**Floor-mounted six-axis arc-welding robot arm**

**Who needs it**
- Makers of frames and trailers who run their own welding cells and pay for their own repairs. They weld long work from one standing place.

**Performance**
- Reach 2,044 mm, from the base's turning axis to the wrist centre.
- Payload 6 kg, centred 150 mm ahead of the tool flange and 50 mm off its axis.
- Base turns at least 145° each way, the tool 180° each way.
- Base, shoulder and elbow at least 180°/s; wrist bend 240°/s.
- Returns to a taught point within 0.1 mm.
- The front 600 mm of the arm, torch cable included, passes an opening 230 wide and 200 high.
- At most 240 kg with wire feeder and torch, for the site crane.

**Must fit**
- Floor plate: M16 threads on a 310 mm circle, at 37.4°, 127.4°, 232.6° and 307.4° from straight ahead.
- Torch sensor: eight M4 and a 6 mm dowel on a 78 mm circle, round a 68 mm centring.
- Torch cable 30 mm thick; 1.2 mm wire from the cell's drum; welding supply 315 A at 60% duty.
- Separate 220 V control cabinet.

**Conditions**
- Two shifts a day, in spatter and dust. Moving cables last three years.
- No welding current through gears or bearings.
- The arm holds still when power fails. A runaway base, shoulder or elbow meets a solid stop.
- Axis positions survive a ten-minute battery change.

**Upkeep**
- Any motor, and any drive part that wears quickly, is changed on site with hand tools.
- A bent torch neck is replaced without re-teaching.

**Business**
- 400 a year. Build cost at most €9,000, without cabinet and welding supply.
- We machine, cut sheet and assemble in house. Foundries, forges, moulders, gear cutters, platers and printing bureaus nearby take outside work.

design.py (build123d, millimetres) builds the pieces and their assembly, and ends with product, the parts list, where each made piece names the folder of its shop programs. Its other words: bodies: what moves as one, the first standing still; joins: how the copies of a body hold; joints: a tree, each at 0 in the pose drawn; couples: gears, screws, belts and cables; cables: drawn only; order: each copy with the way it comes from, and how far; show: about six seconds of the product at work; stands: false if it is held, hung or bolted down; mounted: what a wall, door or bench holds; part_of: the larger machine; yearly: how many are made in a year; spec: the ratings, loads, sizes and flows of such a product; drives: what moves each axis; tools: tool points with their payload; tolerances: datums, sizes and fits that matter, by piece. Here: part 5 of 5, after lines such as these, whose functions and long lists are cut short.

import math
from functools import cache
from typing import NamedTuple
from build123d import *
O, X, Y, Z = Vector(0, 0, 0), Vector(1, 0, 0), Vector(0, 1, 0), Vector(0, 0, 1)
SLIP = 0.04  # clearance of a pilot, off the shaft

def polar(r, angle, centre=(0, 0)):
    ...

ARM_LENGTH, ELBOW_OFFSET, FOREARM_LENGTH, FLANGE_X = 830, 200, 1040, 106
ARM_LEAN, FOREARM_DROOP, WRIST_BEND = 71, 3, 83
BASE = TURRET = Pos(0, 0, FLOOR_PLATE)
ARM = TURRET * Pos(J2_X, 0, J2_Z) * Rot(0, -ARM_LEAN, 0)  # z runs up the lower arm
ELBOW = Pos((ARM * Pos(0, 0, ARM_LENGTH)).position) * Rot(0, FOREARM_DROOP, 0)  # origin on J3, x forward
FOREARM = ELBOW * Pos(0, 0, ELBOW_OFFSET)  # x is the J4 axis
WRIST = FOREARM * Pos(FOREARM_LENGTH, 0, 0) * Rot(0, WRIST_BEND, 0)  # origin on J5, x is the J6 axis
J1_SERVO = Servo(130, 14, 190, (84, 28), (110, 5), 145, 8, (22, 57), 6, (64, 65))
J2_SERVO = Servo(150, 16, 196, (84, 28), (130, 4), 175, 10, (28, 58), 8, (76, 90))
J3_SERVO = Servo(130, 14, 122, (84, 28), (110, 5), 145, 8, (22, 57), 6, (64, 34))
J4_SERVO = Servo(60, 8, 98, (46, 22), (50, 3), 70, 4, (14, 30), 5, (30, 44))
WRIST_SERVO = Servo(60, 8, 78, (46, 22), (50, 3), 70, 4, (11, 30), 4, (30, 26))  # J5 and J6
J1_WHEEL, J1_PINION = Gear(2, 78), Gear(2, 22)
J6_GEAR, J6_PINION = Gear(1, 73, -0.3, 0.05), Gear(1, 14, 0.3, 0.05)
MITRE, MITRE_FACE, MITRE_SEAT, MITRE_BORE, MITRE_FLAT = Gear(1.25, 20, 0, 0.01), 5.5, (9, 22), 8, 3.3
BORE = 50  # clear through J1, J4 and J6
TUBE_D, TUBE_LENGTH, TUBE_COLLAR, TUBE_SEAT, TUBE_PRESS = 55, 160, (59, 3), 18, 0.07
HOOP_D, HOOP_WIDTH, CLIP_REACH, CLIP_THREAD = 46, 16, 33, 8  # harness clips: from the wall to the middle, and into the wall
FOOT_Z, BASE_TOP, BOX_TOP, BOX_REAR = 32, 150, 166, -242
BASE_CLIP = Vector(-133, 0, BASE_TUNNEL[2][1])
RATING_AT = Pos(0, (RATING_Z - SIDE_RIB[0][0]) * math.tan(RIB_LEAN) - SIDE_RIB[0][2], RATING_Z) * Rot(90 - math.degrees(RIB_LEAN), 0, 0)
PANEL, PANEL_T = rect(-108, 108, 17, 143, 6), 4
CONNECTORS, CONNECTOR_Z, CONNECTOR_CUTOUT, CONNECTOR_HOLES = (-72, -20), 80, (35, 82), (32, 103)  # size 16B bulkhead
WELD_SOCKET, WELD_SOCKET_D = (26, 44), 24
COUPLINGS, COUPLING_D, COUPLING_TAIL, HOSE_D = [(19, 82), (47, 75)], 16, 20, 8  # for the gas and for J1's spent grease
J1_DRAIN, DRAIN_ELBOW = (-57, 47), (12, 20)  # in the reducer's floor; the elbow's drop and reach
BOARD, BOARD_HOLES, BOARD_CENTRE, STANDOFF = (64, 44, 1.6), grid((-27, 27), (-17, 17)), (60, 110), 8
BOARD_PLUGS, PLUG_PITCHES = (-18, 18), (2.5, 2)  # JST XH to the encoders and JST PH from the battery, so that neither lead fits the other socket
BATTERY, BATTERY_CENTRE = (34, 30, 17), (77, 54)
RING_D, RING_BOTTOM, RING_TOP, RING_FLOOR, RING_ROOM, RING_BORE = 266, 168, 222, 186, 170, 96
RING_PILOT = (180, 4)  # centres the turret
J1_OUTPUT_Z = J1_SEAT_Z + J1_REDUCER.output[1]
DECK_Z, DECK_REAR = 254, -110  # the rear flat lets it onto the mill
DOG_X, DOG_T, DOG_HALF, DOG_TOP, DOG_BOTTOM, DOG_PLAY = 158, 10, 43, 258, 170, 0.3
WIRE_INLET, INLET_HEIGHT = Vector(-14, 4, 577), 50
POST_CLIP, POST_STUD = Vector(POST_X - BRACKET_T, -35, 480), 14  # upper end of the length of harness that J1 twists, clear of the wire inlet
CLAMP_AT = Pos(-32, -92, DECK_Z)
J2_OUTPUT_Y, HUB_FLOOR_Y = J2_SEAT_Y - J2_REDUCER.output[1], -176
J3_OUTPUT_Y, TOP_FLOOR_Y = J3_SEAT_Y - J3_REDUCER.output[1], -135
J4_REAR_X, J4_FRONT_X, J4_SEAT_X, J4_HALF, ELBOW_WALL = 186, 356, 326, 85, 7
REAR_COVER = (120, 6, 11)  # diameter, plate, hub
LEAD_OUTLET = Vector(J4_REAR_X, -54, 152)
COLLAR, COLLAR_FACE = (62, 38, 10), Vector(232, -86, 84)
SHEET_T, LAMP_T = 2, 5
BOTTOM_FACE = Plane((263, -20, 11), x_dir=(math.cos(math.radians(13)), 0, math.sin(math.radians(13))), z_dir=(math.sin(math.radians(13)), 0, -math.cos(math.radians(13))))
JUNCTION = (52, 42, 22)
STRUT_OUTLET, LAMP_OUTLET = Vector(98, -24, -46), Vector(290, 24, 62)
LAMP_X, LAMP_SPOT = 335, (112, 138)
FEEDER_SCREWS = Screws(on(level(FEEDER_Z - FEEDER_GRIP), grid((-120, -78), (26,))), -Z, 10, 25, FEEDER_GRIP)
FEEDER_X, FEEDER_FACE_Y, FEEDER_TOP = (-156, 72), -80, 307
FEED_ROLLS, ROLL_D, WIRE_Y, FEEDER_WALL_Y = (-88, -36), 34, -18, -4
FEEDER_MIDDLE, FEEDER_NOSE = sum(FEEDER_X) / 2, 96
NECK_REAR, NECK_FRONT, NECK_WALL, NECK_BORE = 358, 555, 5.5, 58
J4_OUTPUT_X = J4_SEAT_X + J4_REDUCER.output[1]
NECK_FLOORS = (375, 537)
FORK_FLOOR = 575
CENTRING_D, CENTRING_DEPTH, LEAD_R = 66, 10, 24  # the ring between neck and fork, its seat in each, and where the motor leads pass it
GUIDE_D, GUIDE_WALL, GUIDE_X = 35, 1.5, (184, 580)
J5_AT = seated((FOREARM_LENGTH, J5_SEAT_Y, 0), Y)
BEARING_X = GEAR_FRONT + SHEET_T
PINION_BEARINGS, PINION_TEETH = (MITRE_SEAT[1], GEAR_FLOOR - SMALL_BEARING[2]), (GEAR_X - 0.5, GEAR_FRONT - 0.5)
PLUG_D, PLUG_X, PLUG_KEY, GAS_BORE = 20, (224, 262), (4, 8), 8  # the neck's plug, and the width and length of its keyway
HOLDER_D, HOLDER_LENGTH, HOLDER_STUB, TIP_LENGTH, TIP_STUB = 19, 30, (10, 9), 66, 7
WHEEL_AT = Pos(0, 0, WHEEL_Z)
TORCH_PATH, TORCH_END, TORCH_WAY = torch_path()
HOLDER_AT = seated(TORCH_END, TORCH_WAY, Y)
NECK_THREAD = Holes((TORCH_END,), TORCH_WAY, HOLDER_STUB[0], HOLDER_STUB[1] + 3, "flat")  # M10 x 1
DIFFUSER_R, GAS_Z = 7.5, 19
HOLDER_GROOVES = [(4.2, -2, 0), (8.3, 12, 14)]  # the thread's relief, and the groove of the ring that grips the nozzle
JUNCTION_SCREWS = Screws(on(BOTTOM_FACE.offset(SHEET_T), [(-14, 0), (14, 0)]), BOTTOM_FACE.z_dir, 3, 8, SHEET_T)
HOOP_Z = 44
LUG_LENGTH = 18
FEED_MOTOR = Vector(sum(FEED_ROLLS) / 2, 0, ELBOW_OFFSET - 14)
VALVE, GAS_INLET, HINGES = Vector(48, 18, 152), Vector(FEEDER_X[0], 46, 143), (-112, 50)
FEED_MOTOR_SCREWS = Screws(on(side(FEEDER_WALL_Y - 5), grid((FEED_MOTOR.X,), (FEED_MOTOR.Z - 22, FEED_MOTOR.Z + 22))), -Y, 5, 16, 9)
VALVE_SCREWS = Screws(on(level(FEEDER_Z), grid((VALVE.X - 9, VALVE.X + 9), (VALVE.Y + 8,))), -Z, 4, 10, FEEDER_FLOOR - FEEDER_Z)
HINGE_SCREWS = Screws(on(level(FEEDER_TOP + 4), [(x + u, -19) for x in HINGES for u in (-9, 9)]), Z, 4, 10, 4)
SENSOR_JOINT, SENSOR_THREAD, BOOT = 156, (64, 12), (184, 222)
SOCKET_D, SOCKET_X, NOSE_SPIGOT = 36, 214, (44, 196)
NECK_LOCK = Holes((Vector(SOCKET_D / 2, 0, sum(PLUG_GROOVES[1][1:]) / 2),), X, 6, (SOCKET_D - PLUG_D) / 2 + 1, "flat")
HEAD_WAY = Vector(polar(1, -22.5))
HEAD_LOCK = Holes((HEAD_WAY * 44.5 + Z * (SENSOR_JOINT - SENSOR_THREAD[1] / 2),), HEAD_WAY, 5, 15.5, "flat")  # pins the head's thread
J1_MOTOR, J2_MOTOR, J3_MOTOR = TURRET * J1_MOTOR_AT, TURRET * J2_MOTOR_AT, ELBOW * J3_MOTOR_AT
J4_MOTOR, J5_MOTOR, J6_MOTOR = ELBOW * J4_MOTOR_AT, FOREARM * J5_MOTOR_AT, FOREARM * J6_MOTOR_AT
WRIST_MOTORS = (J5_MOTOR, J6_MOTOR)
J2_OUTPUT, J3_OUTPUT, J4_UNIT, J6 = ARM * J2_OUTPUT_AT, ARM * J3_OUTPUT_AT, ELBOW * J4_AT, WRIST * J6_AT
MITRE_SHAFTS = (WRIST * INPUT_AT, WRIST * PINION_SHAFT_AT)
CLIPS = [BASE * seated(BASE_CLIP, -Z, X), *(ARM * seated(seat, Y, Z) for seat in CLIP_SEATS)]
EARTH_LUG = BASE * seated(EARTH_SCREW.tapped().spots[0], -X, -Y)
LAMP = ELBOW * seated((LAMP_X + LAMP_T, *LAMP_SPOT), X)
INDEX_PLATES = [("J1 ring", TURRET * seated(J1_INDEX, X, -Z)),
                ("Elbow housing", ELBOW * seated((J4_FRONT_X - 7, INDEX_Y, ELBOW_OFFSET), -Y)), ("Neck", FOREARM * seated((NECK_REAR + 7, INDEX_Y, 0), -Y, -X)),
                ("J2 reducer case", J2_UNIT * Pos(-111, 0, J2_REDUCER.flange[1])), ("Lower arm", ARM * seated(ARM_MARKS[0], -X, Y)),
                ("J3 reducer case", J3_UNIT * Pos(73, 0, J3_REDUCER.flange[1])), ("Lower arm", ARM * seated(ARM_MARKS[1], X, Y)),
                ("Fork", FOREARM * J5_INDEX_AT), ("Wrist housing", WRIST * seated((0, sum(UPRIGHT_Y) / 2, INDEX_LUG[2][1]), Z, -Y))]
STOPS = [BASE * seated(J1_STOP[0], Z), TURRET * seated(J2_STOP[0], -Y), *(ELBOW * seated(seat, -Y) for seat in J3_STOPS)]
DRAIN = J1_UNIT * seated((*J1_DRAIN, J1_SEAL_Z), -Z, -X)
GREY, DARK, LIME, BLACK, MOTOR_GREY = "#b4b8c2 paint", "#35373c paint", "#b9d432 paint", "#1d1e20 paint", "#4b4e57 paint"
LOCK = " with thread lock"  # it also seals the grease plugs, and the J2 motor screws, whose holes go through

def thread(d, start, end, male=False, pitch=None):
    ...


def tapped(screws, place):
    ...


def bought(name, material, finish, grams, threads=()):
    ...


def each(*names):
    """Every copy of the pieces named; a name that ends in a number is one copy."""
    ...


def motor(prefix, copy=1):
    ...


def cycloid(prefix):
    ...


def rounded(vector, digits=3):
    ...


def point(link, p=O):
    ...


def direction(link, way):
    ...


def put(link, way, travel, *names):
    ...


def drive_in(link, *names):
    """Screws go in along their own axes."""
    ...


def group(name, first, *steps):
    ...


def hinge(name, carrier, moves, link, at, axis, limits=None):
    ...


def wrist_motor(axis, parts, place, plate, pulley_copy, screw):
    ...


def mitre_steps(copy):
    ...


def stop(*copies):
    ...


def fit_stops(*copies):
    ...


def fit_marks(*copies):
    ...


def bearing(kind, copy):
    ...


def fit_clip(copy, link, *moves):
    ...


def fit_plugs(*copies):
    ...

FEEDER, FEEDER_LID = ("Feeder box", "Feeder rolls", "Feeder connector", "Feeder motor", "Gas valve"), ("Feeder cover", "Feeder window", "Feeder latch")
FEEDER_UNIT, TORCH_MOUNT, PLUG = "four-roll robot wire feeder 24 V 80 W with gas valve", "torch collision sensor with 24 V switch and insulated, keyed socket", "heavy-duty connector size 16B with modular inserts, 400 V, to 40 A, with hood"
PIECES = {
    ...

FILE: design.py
    "Coupling nut": bought("locknut M16 x 1.5", "brass", "brass", 5, [thread(COUPLING_D, O, Z * 5, pitch=1.5)]), "Drain plug": bought("push-in blanking plug 8", "PA6", "black plastic", 2),
    "Drain elbow": bought("push-in elbow M8 for 8 mm hose" + LOCK, "brass", "brass", 22, [thread(8, O, Z * -6, True)]),
    "Wire inlet": bought("insulated wire conduit bulkhead M16 x 1.5 with quick couplings", "PA6", "black plastic", 22, [thread(COUPLING_D, Z * -1, Z * -COUPLING_TAIL, True, 1.5)]),
    "Inlet nut": bought("plastic locknut M16 x 1.5", "PA6", "black plastic", 2, [thread(COUPLING_D, O, Z * 6, pitch=1.5)]),
    "Grommet": bought("sleeve grommet 20", "rubber", "black rubber", 2),
    "Battery pack": bought("encoder battery pack 3.6 V 2.4 Ah, primary, in its holder", "ABS", "#3c55a0 plastic", 45),
    "Capacitor": bought("double-layer capacitor 0.47 F 5.5 V, 21.5 x 8", "aluminium", "black plastic", 7),
    "Warning plate": bought("self-adhesive warning plate 50 x 36: lock the arm before this motor comes out", "aluminium", "#e3b324 paint", 2.4),
    "Junction": bought("plug-in junction block, 56 poles 250 V, to 16 A", "PA6", "grey plastic", 70, tapped(JUNCTION_SCREWS, BOTTOM_FACE.location)),
    "Lamp": bought("panel signal lamp 22 mm, LED 24 V 0.5 W", "PC", "#f0b070 plastic", 25, [thread(22, Z * -1, Z * -20, True, 1)]),
    "Lamp nut": bought("locknut M22 x 1", "PA6", "black plastic", 2, [thread(22, O, Z * 6, pitch=1)]),
    "Feeder box": bought(FEEDER_UNIT, "aluminium", BLACK, 1200, tapped(FEEDER_SCREWS, Location())), "Feeder cover": bought(FEEDER_UNIT, "steel", "#c2bbb6 paint", 900, tapped(HINGE_SCREWS, Location())),
    "Feeder window": bought(FEEDER_UNIT, "PC", "clear", 45), "Feeder latch": bought(FEEDER_UNIT, "PA6", "black plastic", 15), "Feeder rolls": bought(FEEDER_UNIT, "aluminium", "aluminium", 1100),
    "Feeder connector": bought(FEEDER_UNIT, "brass", "brass", 250), "Feeder motor": bought(FEEDER_UNIT, "steel", BLACK, 2000, tapped(FEED_MOTOR_SCREWS, Location())), "Gas valve": bought(FEEDER_UNIT, "brass", "#2a6a9a plastic", 140, tapped(VALVE_SCREWS, Location())),
    "Sensor base": bought("collision sensor flange for eight M4 on a 78 circle", "aluminium", BLACK, 380,
                          [thread(SENSOR_THREAD[0], Z * SENSOR_JOINT, Z * (SENSOR_JOINT - SENSOR_THREAD[1] - 3), pitch=1.5), thread(5, HEAD_LOCK.spots[0], HEAD_LOCK.spots[0] - HEAD_WAY * 12.5)]),
    "Sensor head": bought(TORCH_MOUNT, "aluminium", BLACK, 560, [thread(SENSOR_THREAD[0], Z * SENSOR_JOINT, Z * (SENSOR_JOINT - SENSOR_THREAD[1]), True, 1.5)]),
    "Sensor boot": bought(TORCH_MOUNT, "rubber", "black rubber", 60), "Sensor nose": bought(TORCH_MOUNT, "PA6-GF30", "black plastic", 125),
    "Sensor socket": bought(TORCH_MOUNT, "brass", "brass", 305, [thread(6, NECK_LOCK.spots[0], NECK_LOCK.spots[0] - X * (SOCKET_D - PLUG_D) / 2)]),
    "Neck sleeve": bought("silicone insulating sleeve 16 x 1, 250 C", "silicone", "black rubber", 14),
    "Contact tip": bought("tapered contact tip M6 for 1.2 wire", "copper", "copper", 18, [thread(6, O, Z * -TIP_STUB, True)])}
PIECES["Torch neck"]["threads"] = [thread(NECK_THREAD.d, rounded(TORCH_END), rounded(TORCH_END - TORCH_WAY * NECK_THREAD.depth), pitch=1)]
PIECES["Tip holder"]["threads"] = [thread(HOLDER_STUB[0], Z * HOLDER_GROOVES[0][1], Z * -HOLDER_STUB[1], True, 1)]

BODIES = {
    "base": [],
    "turret": each("J1 reducer output", "J1 cycloid disc", "J1 crank", "J1 ring", "J1 output screw", "Index plate-1", "Turret", "Turret dowel", "Turret screw", "Cable tube-1", "J1 stator", "J1 brake",
                   "J1 encoder", "J1 motor O-ring", "J1 motor screw", "Stop dog", "Dog screw", "Eye bolt", "Harness clamp", "Clamp screw", *stop(2), "J2 buffer screw", "J2 reducer case",
                   "Conduit post", "Post screw", "Wire inlet", "Inlet nut", "Post clip", "Clip nut", "Index plate-4",
                   "J2 main bearing", "J2 case O-ring", "J2 case screw", "J2 stator", "J2 brake", "J2 encoder", "J2 motor O-ring", "J2 motor screw", "Warning plate-1", "Grease plug-1", "Grease plug-2", "Grease plug-3"),
    "lower arm": each("Lower arm", "J2 reducer output", "J2 cycloid disc", "J2 crank", "J2 output screw", "Grease nipple", "J3 reducer output", "J3 cycloid disc", "J3 crank",
                      "J3 output screw", "Cap stud", "Hub cap", "Grease plug-4", "Grease plug-5", "Harness clip-2", "Harness clip-3",
                      "J2 output washer", "J3 output washer", "Arm dowel-1", "Arm dowel-2", "Index plate-5", "Index plate-7"),
    "elbow": each("Elbow housing", "J3 reducer case", "J3 main bearing", "J3 case O-ring", "J3 case screw", "J3 stator", "J3 brake", "J3 encoder", "J3 motor O-ring", "J3 motor screw", *stop(3, 4),
                  "J3 buffer screw", "Cable collar", "Collar screw", "Grommet", "Side plate", "Side plate screw", "Bottom cover", "Bottom cover screw", "Junction", "Junction screw", "Lamp bracket",
                  "Lamp bracket screw", "Lamp", "Lamp nut", "Index plate-2", "J4 stator", "J4 brake", "J4 encoder", "J4 circular spline", "J4 case screw", "J4 motor plate", "J4 belt",
                  "J4 motor screw", "J4 plate screw", "Rear cover", "Cable tube-2", "Rear cover screw", "Feeder bracket", "Bracket screw", *FEEDER, *FEEDER_LID,
                  "Feed motor screw", "Valve screw", "Hinge screw", "Feeder screw", "Feeder insulator", "Feeder bush", "Feeder washer", "Grease plug-6", "Index plate-6", "Warning plate-2"),
    "forearm": each("Neck", "J4 flexspline", "Neck screw", "Index plate-3", "Fork dowel", "Fork", "Fork screw", "Right cover", "Left cover", "Right cover screw", "Left cover screw",
                    *(f"Wrist {part}-{k}" for part in ("stator", "brake", "encoder") for k in (1, 2)), "Wrist motor plate-1", "Wrist motor plate-2", "J5 motor screw", "J5 plate screw", "J5 belt",
                    "J6 motor screw", "J6 plate screw", "J6 belt", "J5 circular spline", "J5 case screw", "Bearing ring", "Bearing ring screw", "Support outer ring",
                    "Centring ring", "Guide tube", "Index plate-8"),
    "wrist": each("Wrist housing", "J5 flexspline", "Wrist screw", "Trunnion", "Trunnion screw", "Support inner ring", *(f"{kind} outer ring-{k}" for kind in ("Input", "Small") for k in (1, 2)), "Cap seal",
                  "Cable guard", "Lip seal-2", "J6 outer ring", "J6 cap", "J6 cap screw", "Index plate-9", "Grease plug-7", "Grease plug-8"),
    "torch": each("Tool flange", "J6 gear", "Clamp ring", "J6 inner ring", "Gear screw", "Tool dowel", "Insulator", "Sensor base", "Sensor screw", "Sensor head", "Sensor boot", "Torch neck",
                  "Insulating bush", "Neck set screw", "Tip holder", "Contact tip", "J6 gear half", "Sensor nose", "Sensor socket", "Head set screw", "Neck plug", "Neck O-ring", "Neck sleeve", "Nozzle O-ring"),
    "J1 input": each("J1 reducer input", "J1 wheel", "Wheel screw"), "J1 rotor": each("J1 rotor", "J1 pinion", "Pinion set screw"),
    "J2 rotor": each("J2 rotor", "J2 reducer input", "J2 input screw"), "J3 rotor": each("J3 rotor", "J3 reducer input", "J3 input screw"),
    "J4 input": each("J4 wave generator", "J4 pulley", "J4 pulley screw"), "J4 rotor": each("J4 rotor", "J4 motor pulley", "Pulley set screw-1"),
    "J5 input": each("J5 wave generator", "J5 pulley", "J5 pulley screw"), "J5 rotor": each("Wrist rotor-1", "Motor pulley-1", "Pulley set screw-2"),
    "J6 pinion": each("J6 pinion shaft", "Mitre gear-2", "Mitre shim-2", "Mitre washer-2", "Mitre screw-2", "Small inner ring-1", "Small inner ring-2", "Pinion spacer"),
    "J6 input": each("J6 input pulley", "Mitre gear-1", "Mitre shim-1", "Mitre washer-1", "Mitre screw-1", "Input inner ring-1", "Input inner ring-2", "Input shim"),
    "J6 rotor": each("Wrist rotor-2", "Motor pulley-2", "Pulley set screw-3")}

J3_ANGLE = ARM_LEAN + FOREARM_DROOP

JOINTS = [
    hinge("J1", "base", "turret", BASE, Z * J1_OUTPUT_Z, Z, [-165, 165]),
    hinge("J2", "turret", "lower arm", ARM, Y * J2_OUTPUT_Y, Y, [ARM_LEAN - 80, ARM_LEAN + 145]),
    hinge("J3", "lower arm", "elbow", ELBOW, Y * J3_OUTPUT_Y, Y, [-145 - J3_ANGLE, 75 - J3_ANGLE]),
    hinge("J4", "elbow", "forearm", FOREARM, X * J4_OUTPUT_X, X, [-190, 190]),
    hinge("J5", "forearm", "wrist", WRIST, O, Y, [-130 - WRIST_BEND, 130 - WRIST_BEND]),
    hinge("J6", "wrist", "torch", WRIST, X * BEARING_X, X, [-220, 220]),
    hinge("J1 input", "turret", "J1 input", TURRET * WHEEL_AT, O, Z), hinge("J1 rotor", "turret", "J1 rotor", J1_MOTOR, O, -Z),
    hinge("J2 rotor", "turret", "J2 rotor", J2_MOTOR, O, -Z), hinge("J3 rotor", "elbow", "J3 rotor", J3_MOTOR, O, -Z),
    hinge("J4 input", "elbow", "J4 input", J4_UNIT, Z * -50, Z), hinge("J4 rotor", "elbow", "J4 rotor", J4_MOTOR, O, Z),
    hinge("J5 input", "forearm", "J5 input", FOREARM * J5_AT, O, Z), hinge("J5 rotor", "forearm", "J5 rotor", J5_MOTOR, O, -Z),
    hinge("J6 pinion", "wrist", "J6 pinion", MITRE_SHAFTS[1], Z * PINION_BEARINGS[1], Z), hinge("J6 input", "wrist", "J6 input", MITRE_SHAFTS[0], Z * MITRE_SEAT[1], Z),
    hinge("J6 rotor", "forearm", "J6 rotor", J6_MOTOR, O, Z)]

COUPLES = [
    {"follows": "J1 input", "drive": "J1", "ratio": 35.75, "between": each("J1 reducer input", "J1 reducer output"), "unit": True},
    {"follows": "J1 rotor", "drive": "J1 input", "ratio": -J1_WHEEL.teeth / J1_PINION.teeth, "between": each("J1 pinion", "J1 wheel")},
    {"follows": "J2 rotor", "drive": "J2", "ratio": 111, "between": each("J2 reducer input", "J2 reducer output"), "unit": True},
    {"follows": "J3 rotor", "drive": "J3", "ratio": -126, "between": each("J3 reducer input", "J3 reducer output"), "unit": True},
    {"follows": "J4 input", "drive": "J4", "ratio": -50, "between": each("J4 wave generator", "J4 flexspline"), "unit": True},
    {"follows": "J4 rotor", "drive": "J4 input", "between": each("J4 motor pulley", "J4 pulley"), "belt": "J4 belt-1"},
    {"follows": "J5 input", "drive": "J5", "ratio": -50, "between": each("J5 wave generator", "J5 flexspline"), "unit": True},
    {"follows": "J5 rotor", "drive": "J5 input", "between": each("Motor pulley-1", "J5 pulley"), "belt": "J5 belt-1"},
    {"follows": "J6 pinion", "drive": "J6", "ratio": -J6_GEAR.teeth / J6_PINION.teeth, "between": each("J6 pinion shaft", "J6 gear")},
    {"follows": "J6 input", "drive": "J6 pinion", "ratio": -1, "between": ["Mitre gear-1", "Mitre gear-2"]},
    {"follows": "J6 rotor", "drive": "J6 input", "between": each("Motor pulley-2", "J6 input pulley"), "belt": "J6 belt-1"}]

# The harness is pulled in before the covers close, and its clips are drawn shut
ORDER = [
    {"put": ["Base-1"]}, put(RATING_AT, Z, 10, "Rating plate"), put(RATING_AT, Z, 10, "Drive rivet"), put(BASE, Z, 10, "Zero plate"), *drive_in(BASE, "Zero screw", "Zero plate screw"),
    fit_clip(1, BASE, Z * -10, X * -45, Z * 25, X * -90), put(BASE, -X, 10, "Earth lug"), *drive_in(BASE, "Earth screw"),
    put(BASE, Z, 10, "Anchor washer"), *drive_in(BASE, "Anchor bolt"), *fit_stops(1), *drive_in(BASE, "J1 buffer screw"),
    put(BASE, Z, 30, "J1 case O-ring"), group("J1 reducer", cycloid("J1"), put(BASE, -Z, 10, "Lip seal-1", "Drain elbow")), put(BASE, Z, 80, "@J1 reducer"), *drive_in(BASE, "J1 case screw"),
    group("J1 ring", ["J1 ring"], put(TURRET, Z, 15, "Turret dowel")), put(TURRET, Z, 50, "@J1 ring"), *drive_in(TURRET, "J1 output screw"), put(TURRET, Z, 30, "J1 wheel"), *drive_in(TURRET, "Wheel screw"),
    *fit_marks(1), put(TURRET, Z, 20, "Turret"), *drive_in(TURRET, "Turret screw"), put(TURRET, Z, 170, "Cable tube-1"),
    group("J1 motor", motor("J1"), put(J1_MOTOR, Z, 60, "J1 pinion"), put(J1_MOTOR, X, 12, "Pinion set screw"), put(J1_MOTOR, Z, 62, "J1 motor O-ring")),
    put(TURRET, Z, 65, "@J1 motor"), *drive_in(TURRET, "J1 motor screw"),
    put(TURRET, X, 10, "Stop dog"), put(TURRET, Z, 10, "Harness clamp"), *fit_stops(2), *drive_in(TURRET, "Dog screw", "Clamp screw", "J2 buffer screw"),
    put(TURRET, -Y, 20, "Eye bolt-1", "Eye bolt-2"), put(TURRET, Y, 20, "Eye bolt-3"), put(TURRET, -X, 20, "Eye bolt-4"),
    group("post", ["Conduit post"], put(TURRET, Z, 25, "Wire inlet"), put(TURRET, -Z, 20, "Inlet nut"), put(TURRET, -X, 20, "Post clip"), put(TURRET, X, 15, "Clip nut")),
    put(TURRET, -X, 10, "@post"), *drive_in(TURRET, "Post screw"),
    put(TURRET, -Y, 25, "J2 case O-ring"), group("J2 reducer", cycloid("J2"), put(ARM, -Y, 15, "Arm dowel-1")), put(TURRET, -Y, 55, "@J2 reducer"), *drive_in(TURRET, "J2 case screw"),
    put(TURRET, Y, 10, "J2 motor O-ring"), put(TURRET, Y, 65, *motor("J2")), *drive_in(TURRET, "J2 motor screw", "J2 input screw"), put(J2_MOTOR, -Z, 10, "Warning plate-1"), *fit_plugs(1, 2, 3),
    *fit_marks(4), put(ARM, -Y, 20, "Lower arm"), *fit_marks(5, 7), put(ARM, -Y, 10, "J2 output washer"),
    *drive_in(ARM, "J2 output screw"), put(ARM, -Y, 15, "Grease nipple"), *fit_plugs(4, 5),
    fit_clip(2, ARM, Y * 18, Z * -58, Y * -110), fit_clip(3, ARM, Y * 9, Y * 3 + Z * 29.5, Y * -20, Z * 20, Y * -90),
    group("J3 reducer", cycloid("J3"), put(ARM, -Y, 15, "Arm dowel-2")),
    group("elbow", ["Elbow housing"], put(ELBOW, -Y, 10, "J3 case O-ring"), put(ELBOW, -Y, 85, "@J3 reducer"), *fit_stops(3, 4), *drive_in(ELBOW, "J3 case screw", "J3 buffer screw"), *fit_marks(6),
          put(ELBOW, Y, 10, "J3 motor O-ring"), put(ELBOW, Y, 60, *motor("J3")), *drive_in(ELBOW, "J3 motor screw", "J3 input screw"), put(J3_MOTOR, -Z, 10, "Warning plate-2"), *fit_plugs(6)),
    put(ARM, Y, 20, "@elbow"), put(ARM, -Y, 10, "J3 output washer"), *drive_in(ARM, "J3 output screw"), put(ARM, -Y, 20, "Cap stud"), put(ARM, -Y, 75, "Hub cap"),
    group("J4 reducer", ["J4 circular spline", "J4 flexspline", "J4 wave generator"], put(ELBOW, -X, 10, "J4 pulley"), *drive_in(ELBOW, "J4 pulley screw")),
    put(ELBOW, X, 165, "@J4 reducer"), *drive_in(ELBOW, "J4 case screw"),
    wrist_motor("J4", motor("J4"), J4_MOTOR, "J4 motor plate", "J4 motor pulley", 1), {"put": ["@J4 motor"], "path": [direction(ELBOW, Z * 7), direction(ELBOW, X * -34)]},
    {"put": ["J4 belt-1"], "in_place": "wound"}, *drive_in(ELBOW, "J4 plate screw"),
    group("J4 tube", ["Rear cover"], put(ELBOW, -X, 165, "Cable tube-2")), put(ELBOW, -X, 155, "@J4 tube"), *drive_in(ELBOW, "Rear cover screw"),
    put(FOREARM, X, 10, "Neck"), *drive_in(FOREARM, "Neck screw"), group("guide", ["Guide tube"], put(FOREARM, X, 40, "Centring ring")), put(FOREARM, X, 380, "@guide"),
    put(FOREARM, X, 15, "Fork dowel"), put(FOREARM, X, 30, "Fork"), *drive_in(FOREARM, "Fork screw"), *fit_marks(2, 3, 8),
    put(FOREARM, -Y, 40, "J5 circular spline", "J5 flexspline", "J5 wave generator"), *drive_in(FOREARM, "J5 case screw"), put(FOREARM, -Y, 10, "J5 pulley"), *drive_in(FOREARM, "J5 pulley screw"),
    group("flange", ["Tool flange"], put(WRIST, -X, 20, "J6 cap"), put(WRIST, -X, 12, "J6 outer ring", "J6 inner ring"), put(WRIST, -X, 10, "Clamp ring"), put(WRIST, -X, 10, "J6 gear half"), put(WRIST, -X, 15, "J6 gear"),
          *drive_in(WRIST, "Gear screw")),
    group("wrist", ["Wrist housing"], put(WRIST, X, 25, *bearing("Small", 2)), put(WRIST, -X, 95, "Pinion spacer"), put(WRIST, -X, 55, *bearing("Small", 1)),
          put(WRIST, X, 85, "J6 pinion shaft"), *mitre_steps(2), put(WRIST, -X, 12, "Cap seal"), put(WRIST, X, 40, "Cable guard"),
          put(WRIST, X, 35, "Lip seal-2"), put(WRIST, X, 35, "@flange"), *drive_in(WRIST, "J6 cap screw"), *fit_plugs(7, 8), *fit_marks(9)),
    {"put": ["@wrist"], "path": [direction(WRIST, Y * 2.2), direction(WRIST, X * 100)]}, *drive_in(WRIST, "Wrist screw"),
    group("support", ["Bearing ring"], put(FOREARM, Y, 12, "Support outer ring", "Support inner ring")), put(FOREARM, Y, 22, "@support"), *drive_in(FOREARM, "Bearing ring screw"),
    group("trunnion", ["Trunnion"], put(WRIST, -Y, 14, *bearing("Input", 1)), put(WRIST, Y, 16, "Input shim"),
          put(WRIST, Y, 8, *bearing("Input", 2)), put(WRIST, Y, 36, "J6 input pulley"), *mitre_steps(1)),
    put(WRIST, Y, 40, "@trunnion"), *drive_in(WRIST, "Trunnion screw"),
    wrist_motor("J5", motor("Wrist", 1), J5_MOTOR, "Wrist motor plate-1", "Motor pulley-1", 2), put(FOREARM, -Y, 125, "@J5 motor"), {"put": ["J5 belt-1"], "in_place": "wound"},
    wrist_motor("J6", motor("Wrist", 2), J6_MOTOR, "Wrist motor plate-2", "Motor pulley-2", 3), put(FOREARM, Y, 125, "@J6 motor"), {"put": ["J6 belt-1"], "in_place": "wound"},
    *drive_in(FOREARM, "J5 plate screw", "J6 plate screw"), put(FOREARM, -Y, 20, "Right cover"), put(FOREARM, Y, 20, "Left cover"), *drive_in(FOREARM, "Right cover screw", "Left cover screw"),
    put(ELBOW, -X, 16, "Grommet-1"), put(ELBOW, -Z, 26, "Grommet-2"), put(ELBOW, -Y, 10, "Cable collar", "Side plate"), *drive_in(ELBOW, "Collar screw", "Side plate screw"),
    group("junction", ["Bottom cover"], put(ELBOW, -BOTTOM_FACE.z_dir, 10, "Junction"), *drive_in(ELBOW, "Junction screw")), put(ELBOW, BOTTOM_FACE.z_dir, 28, "@junction"),
    group("lamp", ["Lamp bracket"], put(ELBOW, X, 40, "Lamp"), put(ELBOW, -X, 35, "Lamp nut")), put(ELBOW, X, 10, "@lamp"), *drive_in(ELBOW, "Bottom cover screw", "Lamp bracket screw"),
    put(ELBOW, Z, 10, "Feeder bracket"), *drive_in(ELBOW, "Bracket screw"), put(ELBOW, Z, 10, "Feeder insulator"), put(ELBOW, Z, 20, *FEEDER),
    put(ELBOW, -Z, 12, "Feeder bush"), put(ELBOW, -Z, 10, "Feeder washer"), *drive_in(ELBOW, "Feeder screw", "Feed motor screw", "Valve screw"),
    put(ELBOW, -Y, 80, *FEEDER_LID), *drive_in(ELBOW, "Hinge screw"),
    put(WRIST, X, 10, "Tool dowel"), put(WRIST, X, 16, "Insulator"), put(WRIST, X, 10, "Sensor base"), put(WRIST, X, 52, "Insulating bush"), *drive_in(WRIST, "Sensor screw"),
    put(WRIST, X, 20, "Sensor head", "Sensor boot", "Sensor nose", "Sensor socket"), put(J6, HEAD_WAY, 20, "Head set screw"),
    group("swan neck", ["Torch neck"], put(WRIST, -X, 16, "Neck plug"), {"put": ["Neck sleeve-1"], "along": "Torch neck-1"}, put(WRIST, -X, 16, "Neck O-ring"),
          put(WRIST, TORCH_WAY, 12, "Tip holder"), put(WRIST, TORCH_WAY, 22, "Nozzle O-ring")),
    put(WRIST, X, 50, "@swan neck"), put(WRIST, Y, 26, "Neck set screw"), put(WRIST, TORCH_WAY, 14, "Contact tip"),
    group("panel", ["Connector plate"], put(BASE, -X, 16, "Standoff"), put(BASE, -X, 16, "Connector-1", "Connector hood-1"), put(BASE, -X, 16, "Connector-2", "Connector hood-2"),
          put(BASE, -X, 45, "Welding socket", "Coupling"), put(BASE, X, 42, "Socket nut", "Coupling nut"), put(BASE, X, 10, "Battery board", "Battery pack"), put(BASE, X, 10, "Capacitor"), *drive_in(BASE, "Connector screw", "Board screw", "Battery screw")),
    put(BASE, -X, 45, "@panel"), *drive_in(BASE, "Panel screw"), put(BASE, -X, 20, "Drain plug")]

LINKS = {"base": BASE, "turret": TURRET, "lower arm": ARM, "elbow": ELBOW, "forearm": FOREARM, "wrist": WRIST, "torch": WRIST}


def run(body, *spots, link=None):
    """Points of a cable on one body: (x, y, z), or (x, y, z, heading) where it is held."""
    link = link or LINKS[body]
    return [(body, Vector(point(link, s[:3])), Vector(direction(link, s[3])).normalized() if len(s) > 3 else None) for s in spots]


def headed(route):
    """Free points take their heading from their neighbours."""
    steps = [(b[1] - a[1]).normalized() for a, b in zip(route, route[1:])]
    return [(body, p, way or (a + b).normalized()) for (body, p, way), a, b in zip(route, [steps[0], *steps], [*steps, steps[-1]])]


def strand(route, offset, angle):
    """One of the cables that lie side by side along a route."""
    across, out = X, []
    for body, p, way in headed(route):
        across = (across - way * across.dot(way)).normalized()
        u, v = polar(offset, angle)
        out.append((body, p + across * u + way.cross(across) * v, way))
    return out


def plug(body, place, socket):
    return run(body, (*socket[0], -socket[1]), link=place)


def cable(d, finish, *runs):
    return {"d": d, "finish": finish, "through": [[body, rounded(p), rounded(way, 6)] for body, p, way in headed([spot for part in runs for spot in part])]}


def from_panel(y, z, depth=12):
    return run("base", (BOX_REAR - PANEL_T + depth, y, z, X))


def j1_cable(d, start, lane, *runs):
    """From the clip in the base up the J1 tube to the clip on the post. It lies greased and untied between the two, so that all of that length takes the twist."""
    x, y = lane
    rise = (run("base", (BASE_CLIP.X, y, BASE_CLIP.Z - CLIP_REACH - x, X), (-HARNESS_BEND, y, RISE_Z - HARNESS_BEND - x, X), (x, y, RISE_Z, Z))
            + run("turret", (x, y, DECK_Z - 4, Z), (*POST_CLIP + (x - CLIP_REACH, y, 0), Z)))
    return {**cable(d, RUBBER, start, rise, *runs), "type": TORSION_GRADE}


def in_clip(copy):
    """Through one of the clips in the lower arm."""
    return run("lower arm", (0, 0, CLIP_REACH, X), link=CLIPS[copy - 1])


def from_junction(u, v):
    return run("elbow", (u, v, -JUNCTION[2], -Z), link=ELBOW * BOTTOM_FACE.location)


def out_behind(angle):
    """From the junction through the outlet behind the elbow housing."""
    y, z = polar(6, angle, (LEAD_OUTLET.Y, LEAD_OUTLET.Z))
    return from_junction(*polar(12, angle, (-8, 0))) + run("elbow", (252, y + 24, 110), (224, y + 13, z + 2), (196, y, z, -X), (J4_REAR_X - 2, y, z, -X))


def through_j4(angle, copy, socket):
    """Outside the guide tube, with slack in the neck, to a motor in the fork."""
    (y, z), window = polar((GUIDE_D + BORE) / 4, angle), polar(LEAD_R, angle)
    end = plug("forearm", WRIST_MOTORS[copy], socket)
    x, side_y, _ = Plane(FOREARM).to_local_coords(end[0][1])
    return (run("elbow", (156, y / 2 - 40, ELBOW_OFFSET + z / 2 - 24), (150, y - 8, ELBOW_OFFSET + z - 6 - 14 * (y > 0)), (174, y, ELBOW_OFFSET + z, X), (330, y, ELBOW_OFFSET + z, X))
            + run("forearm", (NECK_FLOORS[0], y, z, X), (460, *polar(50, angle), X), (NECK_FLOORS[1], *window, X), (FORK_FLOOR, *window, X), (x - 24, side_y * 1.2, -20, X)) + end)


SLEEVE, RUBBER = "#c4c6cb plastic", "black rubber"
TORSION_GRADE = "robot grade, PUR, rated for torsion of +-360 degrees a metre"  # every cable and hose through J1
HARNESS_BEND, RISE_Z = 60, 94  # radius under the J1 tube, and the height at which the harness stands upright
# From the clip on the post over to the rear and down to the clamp on the deck; it turns with the turret and doesn't flex
RETURN_LOOP, LOOP_SIDE = run("turret", (-40, -56, 542, (-1, -0.7, 0.8)), (-106, -84, 548, (-1, -0.1, -0.5)), (-90, -24, 318, (1, -0.3, -0.6))), 290
HARNESS = (run("turret", (*CLAMP_AT.position + Z * HOOP_Z, -Y), (-18, -168, 278), (36, -238, 282), (98, -282, 366))
           + run("lower arm", (-26, -290, 26), (6, -252, 84)) + in_clip(2) + run("lower arm", (0, -198, 420)) + in_clip(3)
           + run("lower arm", (-10, -192, 764), (-38, -219, 816), (-28, -228, 886))
           + run("elbow", (-84, -212, 62), (22, -190, 100), (134, -172, 98), (COLLAR_FACE.X, COLLAR_FACE.Y - 4, COLLAR_FACE.Z, Y),
                 (COLLAR_FACE.X, -58, COLLAR_FACE.Z - 1, (0, 1, -0.1)), (244, -8, 34, (0.2, 0.2, -1))))
# The wire conduit hangs free from the turret to the feeder, long enough for all of J2 and J3; its points only shape the loop
CONDUIT = (run("turret", (*WIRE_INLET + Z * INLET_HEIGHT, Z), (-66, 30, 738), (-220, 106, 756, (-0.9, 0.4, -0.25)))
           + run("elbow", (-390, 250, 36, (-0.75, -0.5, 0.45)), (-462, 140, 104), (-412, 30, 166), (-280, -16, 198), (FEEDER_X[0] - 8, WIRE_Y, ELBOW_OFFSET, X)))
WELD_SIDE = 105  # the welding cable lies toward the lower arm's rear
WELD_LEAD = strand(HARNESS, 13, WELD_SIDE)
BOARD_FACE = BOX_REAR + STANDOFF + BOARD[2]
ENCODER_POLES, BATTERY_POLES = ((("red plastic", pitch / 2), ("black plastic", -pitch / 2)) for pitch in PLUG_PITCHES)
BASE_SPOTS = [(CONNECTORS[0], 58), (CONNECTORS[1], 58), (CONNECTORS[1], 76)]

# Supply, all from the cabinet, which holds the drivers and the two-channel stop circuit; that circuit cuts the 220 V and the brakes' 24 V.
# Connector-1, six poles of 40 A and 32 of 16 A or 10 A: 220 V three-phase, fused in the cabinet, and 24 V 4 A for the six brakes.
#   Its earth goes to the connector plate, by a lead of its own to the base, and by each motor's lead to that motor's link.
#   J1 driver, 28 A peak: 10 mm lead, 2.5 mm2. J2 driver, 30 A peak: 11 mm lead, 4 mm2.
#   J3 driver, 13 A peak, and J4, J5 and J6 drivers, 5 A peak each: first bundle to the junction, then one lead to each motor and its brake.
# Connector-2, 48 poles of 10 A: 5 V 1.5 A for the six encoders: J1 and J2 by leads of their own, J3 to J6 by the second bundle and the junction.
#   24 V 5 A for feeder motor, gas valve and lamp, and the 24 V input of the collision switch: third bundle; the switch's pair runs inside the torch cable.
# Battery pack, 3.6 V 0.3 mA: through the battery board's fuse and diode to Connector-2's encoder pins, with the capacitor behind the diode.
# Welding socket, 315 A at 60% duty from the welding supply: 70 mm2, rated 105 C, to the feeder's connector, then the torch cable to the sensor's socket and the swan neck.
#   Wire, feeder and neck are live. The plastic wire inlet, the plate and two bushes under the feeder, and the sensor's nose part them from the earthed robot;
#   the insulator, its ceramic dowel and eight bushes are a second barrier at the wrist. The wire comes from the cell's drum, and doesn't pass through the base.
# Each bundle of leads is drawn as one cable, and the plugs on the motors' leads aren't drawn
CABLES = [
    *(j1_cable(d, from_panel(*spot), lane, strand(RETURN_LOOP, 10, LOOP_SIDE + angle), strand(HARNESS, 9, WELD_SIDE + angle))
      for spot, (d, lane, angle) in zip(BASE_SPOTS, ((14, (-3, 2), 180), (11, (15, -6), 90), (8, (-13, -8), 270)))),
    *(cable(34, SLEEVE, headed(HARNESS)[start:end]) for start, end in ((1, 6), (9, 16))),  # sleeves over the bundles' two loops
    j1_cable(17, from_panel(*WELD_SOCKET, 40), (2, -13), strand(RETURN_LOOP, 13, LOOP_SIDE), WELD_LEAD[:1], run("turret", (-44, -176, 284), (8, -262, 280), (72, -306, 366)),
          run("lower arm", (-38, -304, 50), (-20, -250, 98)), WELD_LEAD[6:9],
          run("lower arm", (-32, -204, 760), (-64, -228, 816), (-50, -226, 916)),
          run("elbow", (-112, -205, 80), (-10, -170, 124), (78, -122, 134), (96, -70, 160), (52, WIRE_Y - 9, ELBOW_OFFSET - 7, (-0.6, 0.8, 0.6)))),
    j1_cable(10, from_panel(CONNECTORS[0], 80), (-3, 17), run("turret", (-7, 3, 515, (0.4, 1, 0.4)), (-46, 128, 504)), plug("turret", J1_MOTOR, J1_SERVO.power_socket)),
    j1_cable(6, from_panel(CONNECTORS[1], 92), (9, 3), run("turret", (-2, 24, 530, (0.2, 1, 0)), (30, 140, 516), (22, 184, 482)), plug("turret", J1_MOTOR, J1_SERVO.encoder_socket)),
    j1_cable(11, from_panel(CONNECTORS[0], 98), (10, 13), run("turret", (5, 9, 526, (0.1, 1, 0.6)), (52, 126, 544), (112, 160, 546)), plug("turret", J2_MOTOR, J2_SERVO.power_socket)),
    j1_cable(6, from_panel(CONNECTORS[1], 102), (18, 3), run("turret", (9, 22, 511, (-0.2, 1, 0)), (76, 120, 532), (128, 154, 542)), plug("turret", J2_MOTOR, J2_SERVO.encoder_socket)),
    cable(10, RUBBER, CONDUIT),
    j1_cable(HOSE_D, from_panel(*COUPLINGS[0], COUPLING_TAIL), (-14, 12), run("turret", (-46, -10, 574), (-64, 10, 672)), strand(CONDUIT, 9.5, 200)[2:5],
          run("elbow", (-390, 56, 138), (*GAS_INLET, X), (-56, GAS_INLET.Y, GAS_INLET.Z, X), (VALVE.X - 24, VALVE.Y, VALVE.Z - 6, X))),  # gas hose, tied along the conduit
    cable(6, RUBBER, run("elbow", (VALVE.X + 28, VALVE.Y, VALVE.Z - 6, X), (111, 17, 140), (122, -2, 140), (113, -21, 149), (87, WIRE_Y, ELBOW_OFFSET - 16, Z))),  # gas, from the valve to the torch cable
    cable(HOSE_D, "white plastic", run("base", (DRAIN_ELBOW[1], 0, DRAIN_ELBOW[0], X), link=DRAIN),
          run("base", (-130, *COUPLINGS[1], -X), (BOX_REAR - PANEL_T + COUPLING_TAIL, *COUPLINGS[1], -X))),  # grease pumped in at the deck leaves under the J1 reducer
    cable(30, RUBBER, run("elbow", (FEEDER_NOSE, WIRE_Y, ELBOW_OFFSET, X), (GUIDE_X[0], 0, ELBOW_OFFSET, X)),
          run("forearm", (GUIDE_X[1], 0, 0, X), (655, 0, -11, X), (776, 0, -11, X), (936, 0, 51, X)), run("wrist", (46, 0, 0, X)), run("torch", (SOCKET_X, 0, 0, X))),  # torch cable, in its corrugated sleeve
    cable(4, "steel", run("torch", (SOCKET_X, 0, 0, X), *((*(edge @ 0), edge % 0) for edge in TORCH_PATH.order_edges()), (*TORCH_END + TORCH_WAY * (HOLDER_LENGTH - TIP_STUB), TORCH_WAY))),  # wire liner
    cable(4, "green plastic", from_panel(CONNECTORS[0], 114), run("base", (-190, -84, 112)), run("base", (LUG_LENGTH, 0, 2.7, -X), link=EARTH_LUG)),  # earth
    *(cable(d, RUBBER, run("elbow", (-JUNCTION[0] / 2, v, -17, -X), link=ELBOW * BOTTOM_FACE.location), run("elbow", (188, v - 22, 31), (150, v - 24, 16), (STRUT_OUTLET.X, STRUT_OUTLET.Y + v, -40, -Z), *loop), plug("elbow", J3_MOTOR, socket))
      for d, v, loop, socket in ((8, -4, [(104, 10, -100), (110, 100, -80), (92, 146, -26)], J3_SERVO.power_socket), (6, 5, [(102, 14, -88), (110, 100, -64), (90, 140, -14)], J3_SERVO.encoder_socket))),
    *(cable(5, RUBBER, out_behind(angle), run("elbow", (136, -48, 136), (92, -58, z)), plug("elbow", J4_MOTOR, socket))
      for angle, z, socket in ((240, 100, J4_SERVO.power_socket), (300, 114, J4_SERVO.encoder_socket))),
    *(cable(5, RUBBER, out_behind(outlet), through_j4(angle, copy, socket))
      for outlet, angle, copy, socket in ((0, -10, 0, WRIST_SERVO.power_socket), (60, 10, 0, WRIST_SERVO.encoder_socket), (120, 170, 1, WRIST_SERVO.power_socket), (180, 190, 1, WRIST_SERVO.encoder_socket))),
    cable(6, RUBBER, from_junction(-8, 0), run("elbow", (252, -30, 114), (224, -43, 151), (198, LEAD_OUTLET.Y, LEAD_OUTLET.Z, -X), (150, -44, 154), (112, 24, 164), (66, 40, 166, -X),
                                              (FEED_MOTOR.X + 31, 38, FEED_MOTOR.Z - 6, -X))),  # feeder motor and gas valve
    cable(4, RUBBER, from_junction(20, 0), run("elbow", (LAMP_OUTLET.X, 8, LAMP_OUTLET.Z, Y), (LAMP_OUTLET.X, 30, LAMP_OUTLET.Z, Y), (280, 84, 96), (274, 110, 132), (LAMP_X + LAMP_T - 36, *LAMP_SPOT, X))),
    *(cable(1.4, finish, run("base", (BOX_REAR + BATTERY[2], BATTERY_CENTRE[0] + v, BATTERY_CENTRE[1] + 8, X), (-210, 78 + v, 86), (BOARD_FACE, BOARD_CENTRE[0] + BOARD_PLUGS[1], BOARD_CENTRE[1] + v, -X)))
      for finish, v in BATTERY_POLES),
    *(cable(1.4, finish, run("base", (BOARD_FACE, BOARD_CENTRE[0] + BOARD_PLUGS[0], BOARD_CENTRE[1] + v, X), (-212, 10, 112 + v), (BOX_REAR - PANEL_T + 12, CONNECTORS[1], 112 + v, -X))) for finish, v in ENCODER_POLES)]

product = {
    "name": "Six-axis hollow-wrist arc-welding robot",
    "yearly": 400,
    "pieces": PIECES,
    "bodies": BODIES,
    # Liquid gasket seals both faces of the J1 ring, the lower arm on its two reducers, and the J6 cap; it holds nothing and has no join
    "joins": [*([c, "Base-1", "press"] for c in each("Drive rivet")), *([f"Index plate-{k}", f"{piece}-1", "glue"] for k, (piece, _) in enumerate(INDEX_PLATES, 1)),
              *([f"Stop pin-{k}", f"{piece}-1", "press"] for k, piece in enumerate(("Base", "Turret", "Elbow housing", "Elbow housing"), 1)),
              ["Arm dowel-1", "J2 reducer output-1", "press"], ["Arm dowel-2", "J3 reducer output-1", "press"], ["Drain plug-1", "Coupling-2", "press"],
              ["Centring ring-1", "Neck-1", "glue"], ["Guide tube-1", "Centring ring-1", "glue"],
              ["Cable tube-1", "Turret-1", "press"], ["Cable tube-2", "Rear cover-1", "press"], ["Lip seal-1", "J1 reducer case-1", "press"], ["Lip seal-2", "Wrist housing-1", "press"],
              ["Cap seal-1", "Wrist housing-1", "press"], ["Tool dowel-1", "Tool flange-1", "press"],
              ["Neck plug-1", "Torch neck-1", "solder"],  # silver solder, in the jig that sets the tip to the keyway
              ["Capacitor-1", "Battery board-1", "glue"],  # its leads are soldered as well
              ["Warning plate-1", "J2 encoder-1", "glue"], ["Warning plate-2", "J3 encoder-1", "glue"],
              ["Feeder window-1", "Feeder cover-1", "glue"], ["Feeder latch-1", "Feeder cover-1", "press"],
              ["Support outer ring-1", "Bearing ring-1", "press"],
              *([c, "J1 ring-1", "press"] for c in each("Turret dowel")), *([c, "Neck-1", "press"] for c in each("Fork dowel")),
              *([c, "Elbow housing-1", "press"] for c in each("Grommet")), *([c, "Connector plate-1", "press"] for c in each("Standoff")),
              *([c, seat, "press"] for k in (1, 2) for c, seat in zip(bearing("Input", k), ("Trunnion-1", "J6 input pulley-1"))),
              *([c, seat, "press"] for k in (1, 2) for c, seat in zip(bearing("Small", k), ("Wrist housing-1", "J6 pinion shaft-1")))],
    "joints": JOINTS,
    "couples": COUPLES,
    "drives": [{"joint": "J1", "by": motor("J1")[:2], "rated": 800, "peak": 2300, "speed": 203, "brake": True},
               {"joint": "J2", "by": motor("J2")[:2], "rated": 1078, "peak": 2695, "speed": 203, "brake": True},
               {"joint": "J3", "by": motor("J3")[:2], "rated": 400, "peak": 1029, "speed": 214, "brake": True},
               {"joint": "J4", "by": motor("J4")[:2], "rated": 42, "peak": 125, "speed": 392, "brake": True},
               {"joint": "J5", "by": motor("Wrist", 1)[:2], "rated": 33, "peak": 73, "speed": 276, "brake": True},
               {"joint": "J6", "by": motor("Wrist", 2)[:2], "rated": 7, "peak": 21, "speed": 1356, "brake": True, "with": "J5"}],
    "tools": [{"on": "Tool flange-1", "at": point(WRIST, X * FLANGE_X), "payload_kg": 6}],
    "tolerances": {"Cable tube": {"features": [{"at": [(TUBE_D + TUBE_PRESS) / 2, 0, TUBE_LENGTH - 5], "size": "js6"}]},
                   "Rear cover": {"features": [{"at": [TUBE_D / 2, 0, REAR_COVER[1]], "size": "JS7"}]},
                   "Turret": {"features": [{"at": [TUBE_D / 2, 0, DECK_Z - 8], "size": "JS7"}, {"at": [RING_PILOT[0] / 2, 0, RING_TOP + 2], "size": "H7"}]},
                   "J1 ring": {"features": [{"at": [(RING_PILOT[0] - SLIP) / 2, 0, RING_TOP + 2], "size": "h7"}]},
                   "Centring ring": {"features": [{"at": [(CENTRING_D - SLIP) / 2, 0, CENTRING_DEPTH], "size": "h7"}]},
                   "Neck": {"features": [{"at": [NECK_FRONT - CENTRING_DEPTH / 2, CENTRING_D / 2, 0], "size": "H7"}]},
                   "Fork": {"features": [{"at": [NECK_FRONT + CENTRING_DEPTH / 2, CENTRING_D / 2, 0], "size": "H7"}]}},
    "cables": CABLES,
    "order": ORDER,
    "show": [{"move": {"J1": -25, "J2": 75, "J3": -50, "J5": -20}, "seconds": 1.5},
             {"move": {"J1": -20, "J2": 100, "J3": -72, "J4": 25, "J5": -35, "J6": -120}, "seconds": 1},
             {"move": {"J1": 20, "J4": -25, "J6": 120}, "seconds": 2.5, "steady": True},
             {"move": {"J1": 0, "J2": 0, "J3": 0, "J4": 0, "J5": 0, "J6": 0}, "seconds": 1.5}],
    "stands": False, "mounted": ["Base-1", *each("Anchor bolt")], "part_of": "welding cell",
    "spec": {"grams": 215000,
             "volts": 220, "flows": [{"of": "argon", "bar": 0.2, "in": point(WRIST, X * (SOCKET_X + 4)), "out": point(WRIST * HOLDER_AT, (DIFFUSER_R - 1.5, 0, GAS_Z)), "bore": 2}],
             # The stops are sized for each drive's peak torque only, and not yet for a runaway at full speed; after such a crash, pin, buffer and dog are renewed
             "loads": [{"on": "Stop dog-1", "newtons": 14200, "way": [0, 1, 0], "at": point(TURRET, (DOG_X + DOG_T / 2, -17, 178))},
                       *({"on": f"Stop pin-{k}", "newtons": newtons, "way": direction(STOPS[k - 1], polar(1, angle)), "at": point(STOPS[k - 1], Z * 15)}
                         for k, newtons, angle in ((1, 14200, 90), (2, 33000, 205), (3, 16000, 70))),
                       {"on": "Lamp bracket-1", "newtons": 150, "way": direction(ELBOW, X), "at": point(LAMP)}],  # a knock
             "mates": [["Base-1", "PCD 310"], ["Tool flange-1", "PCD 78"]]}}
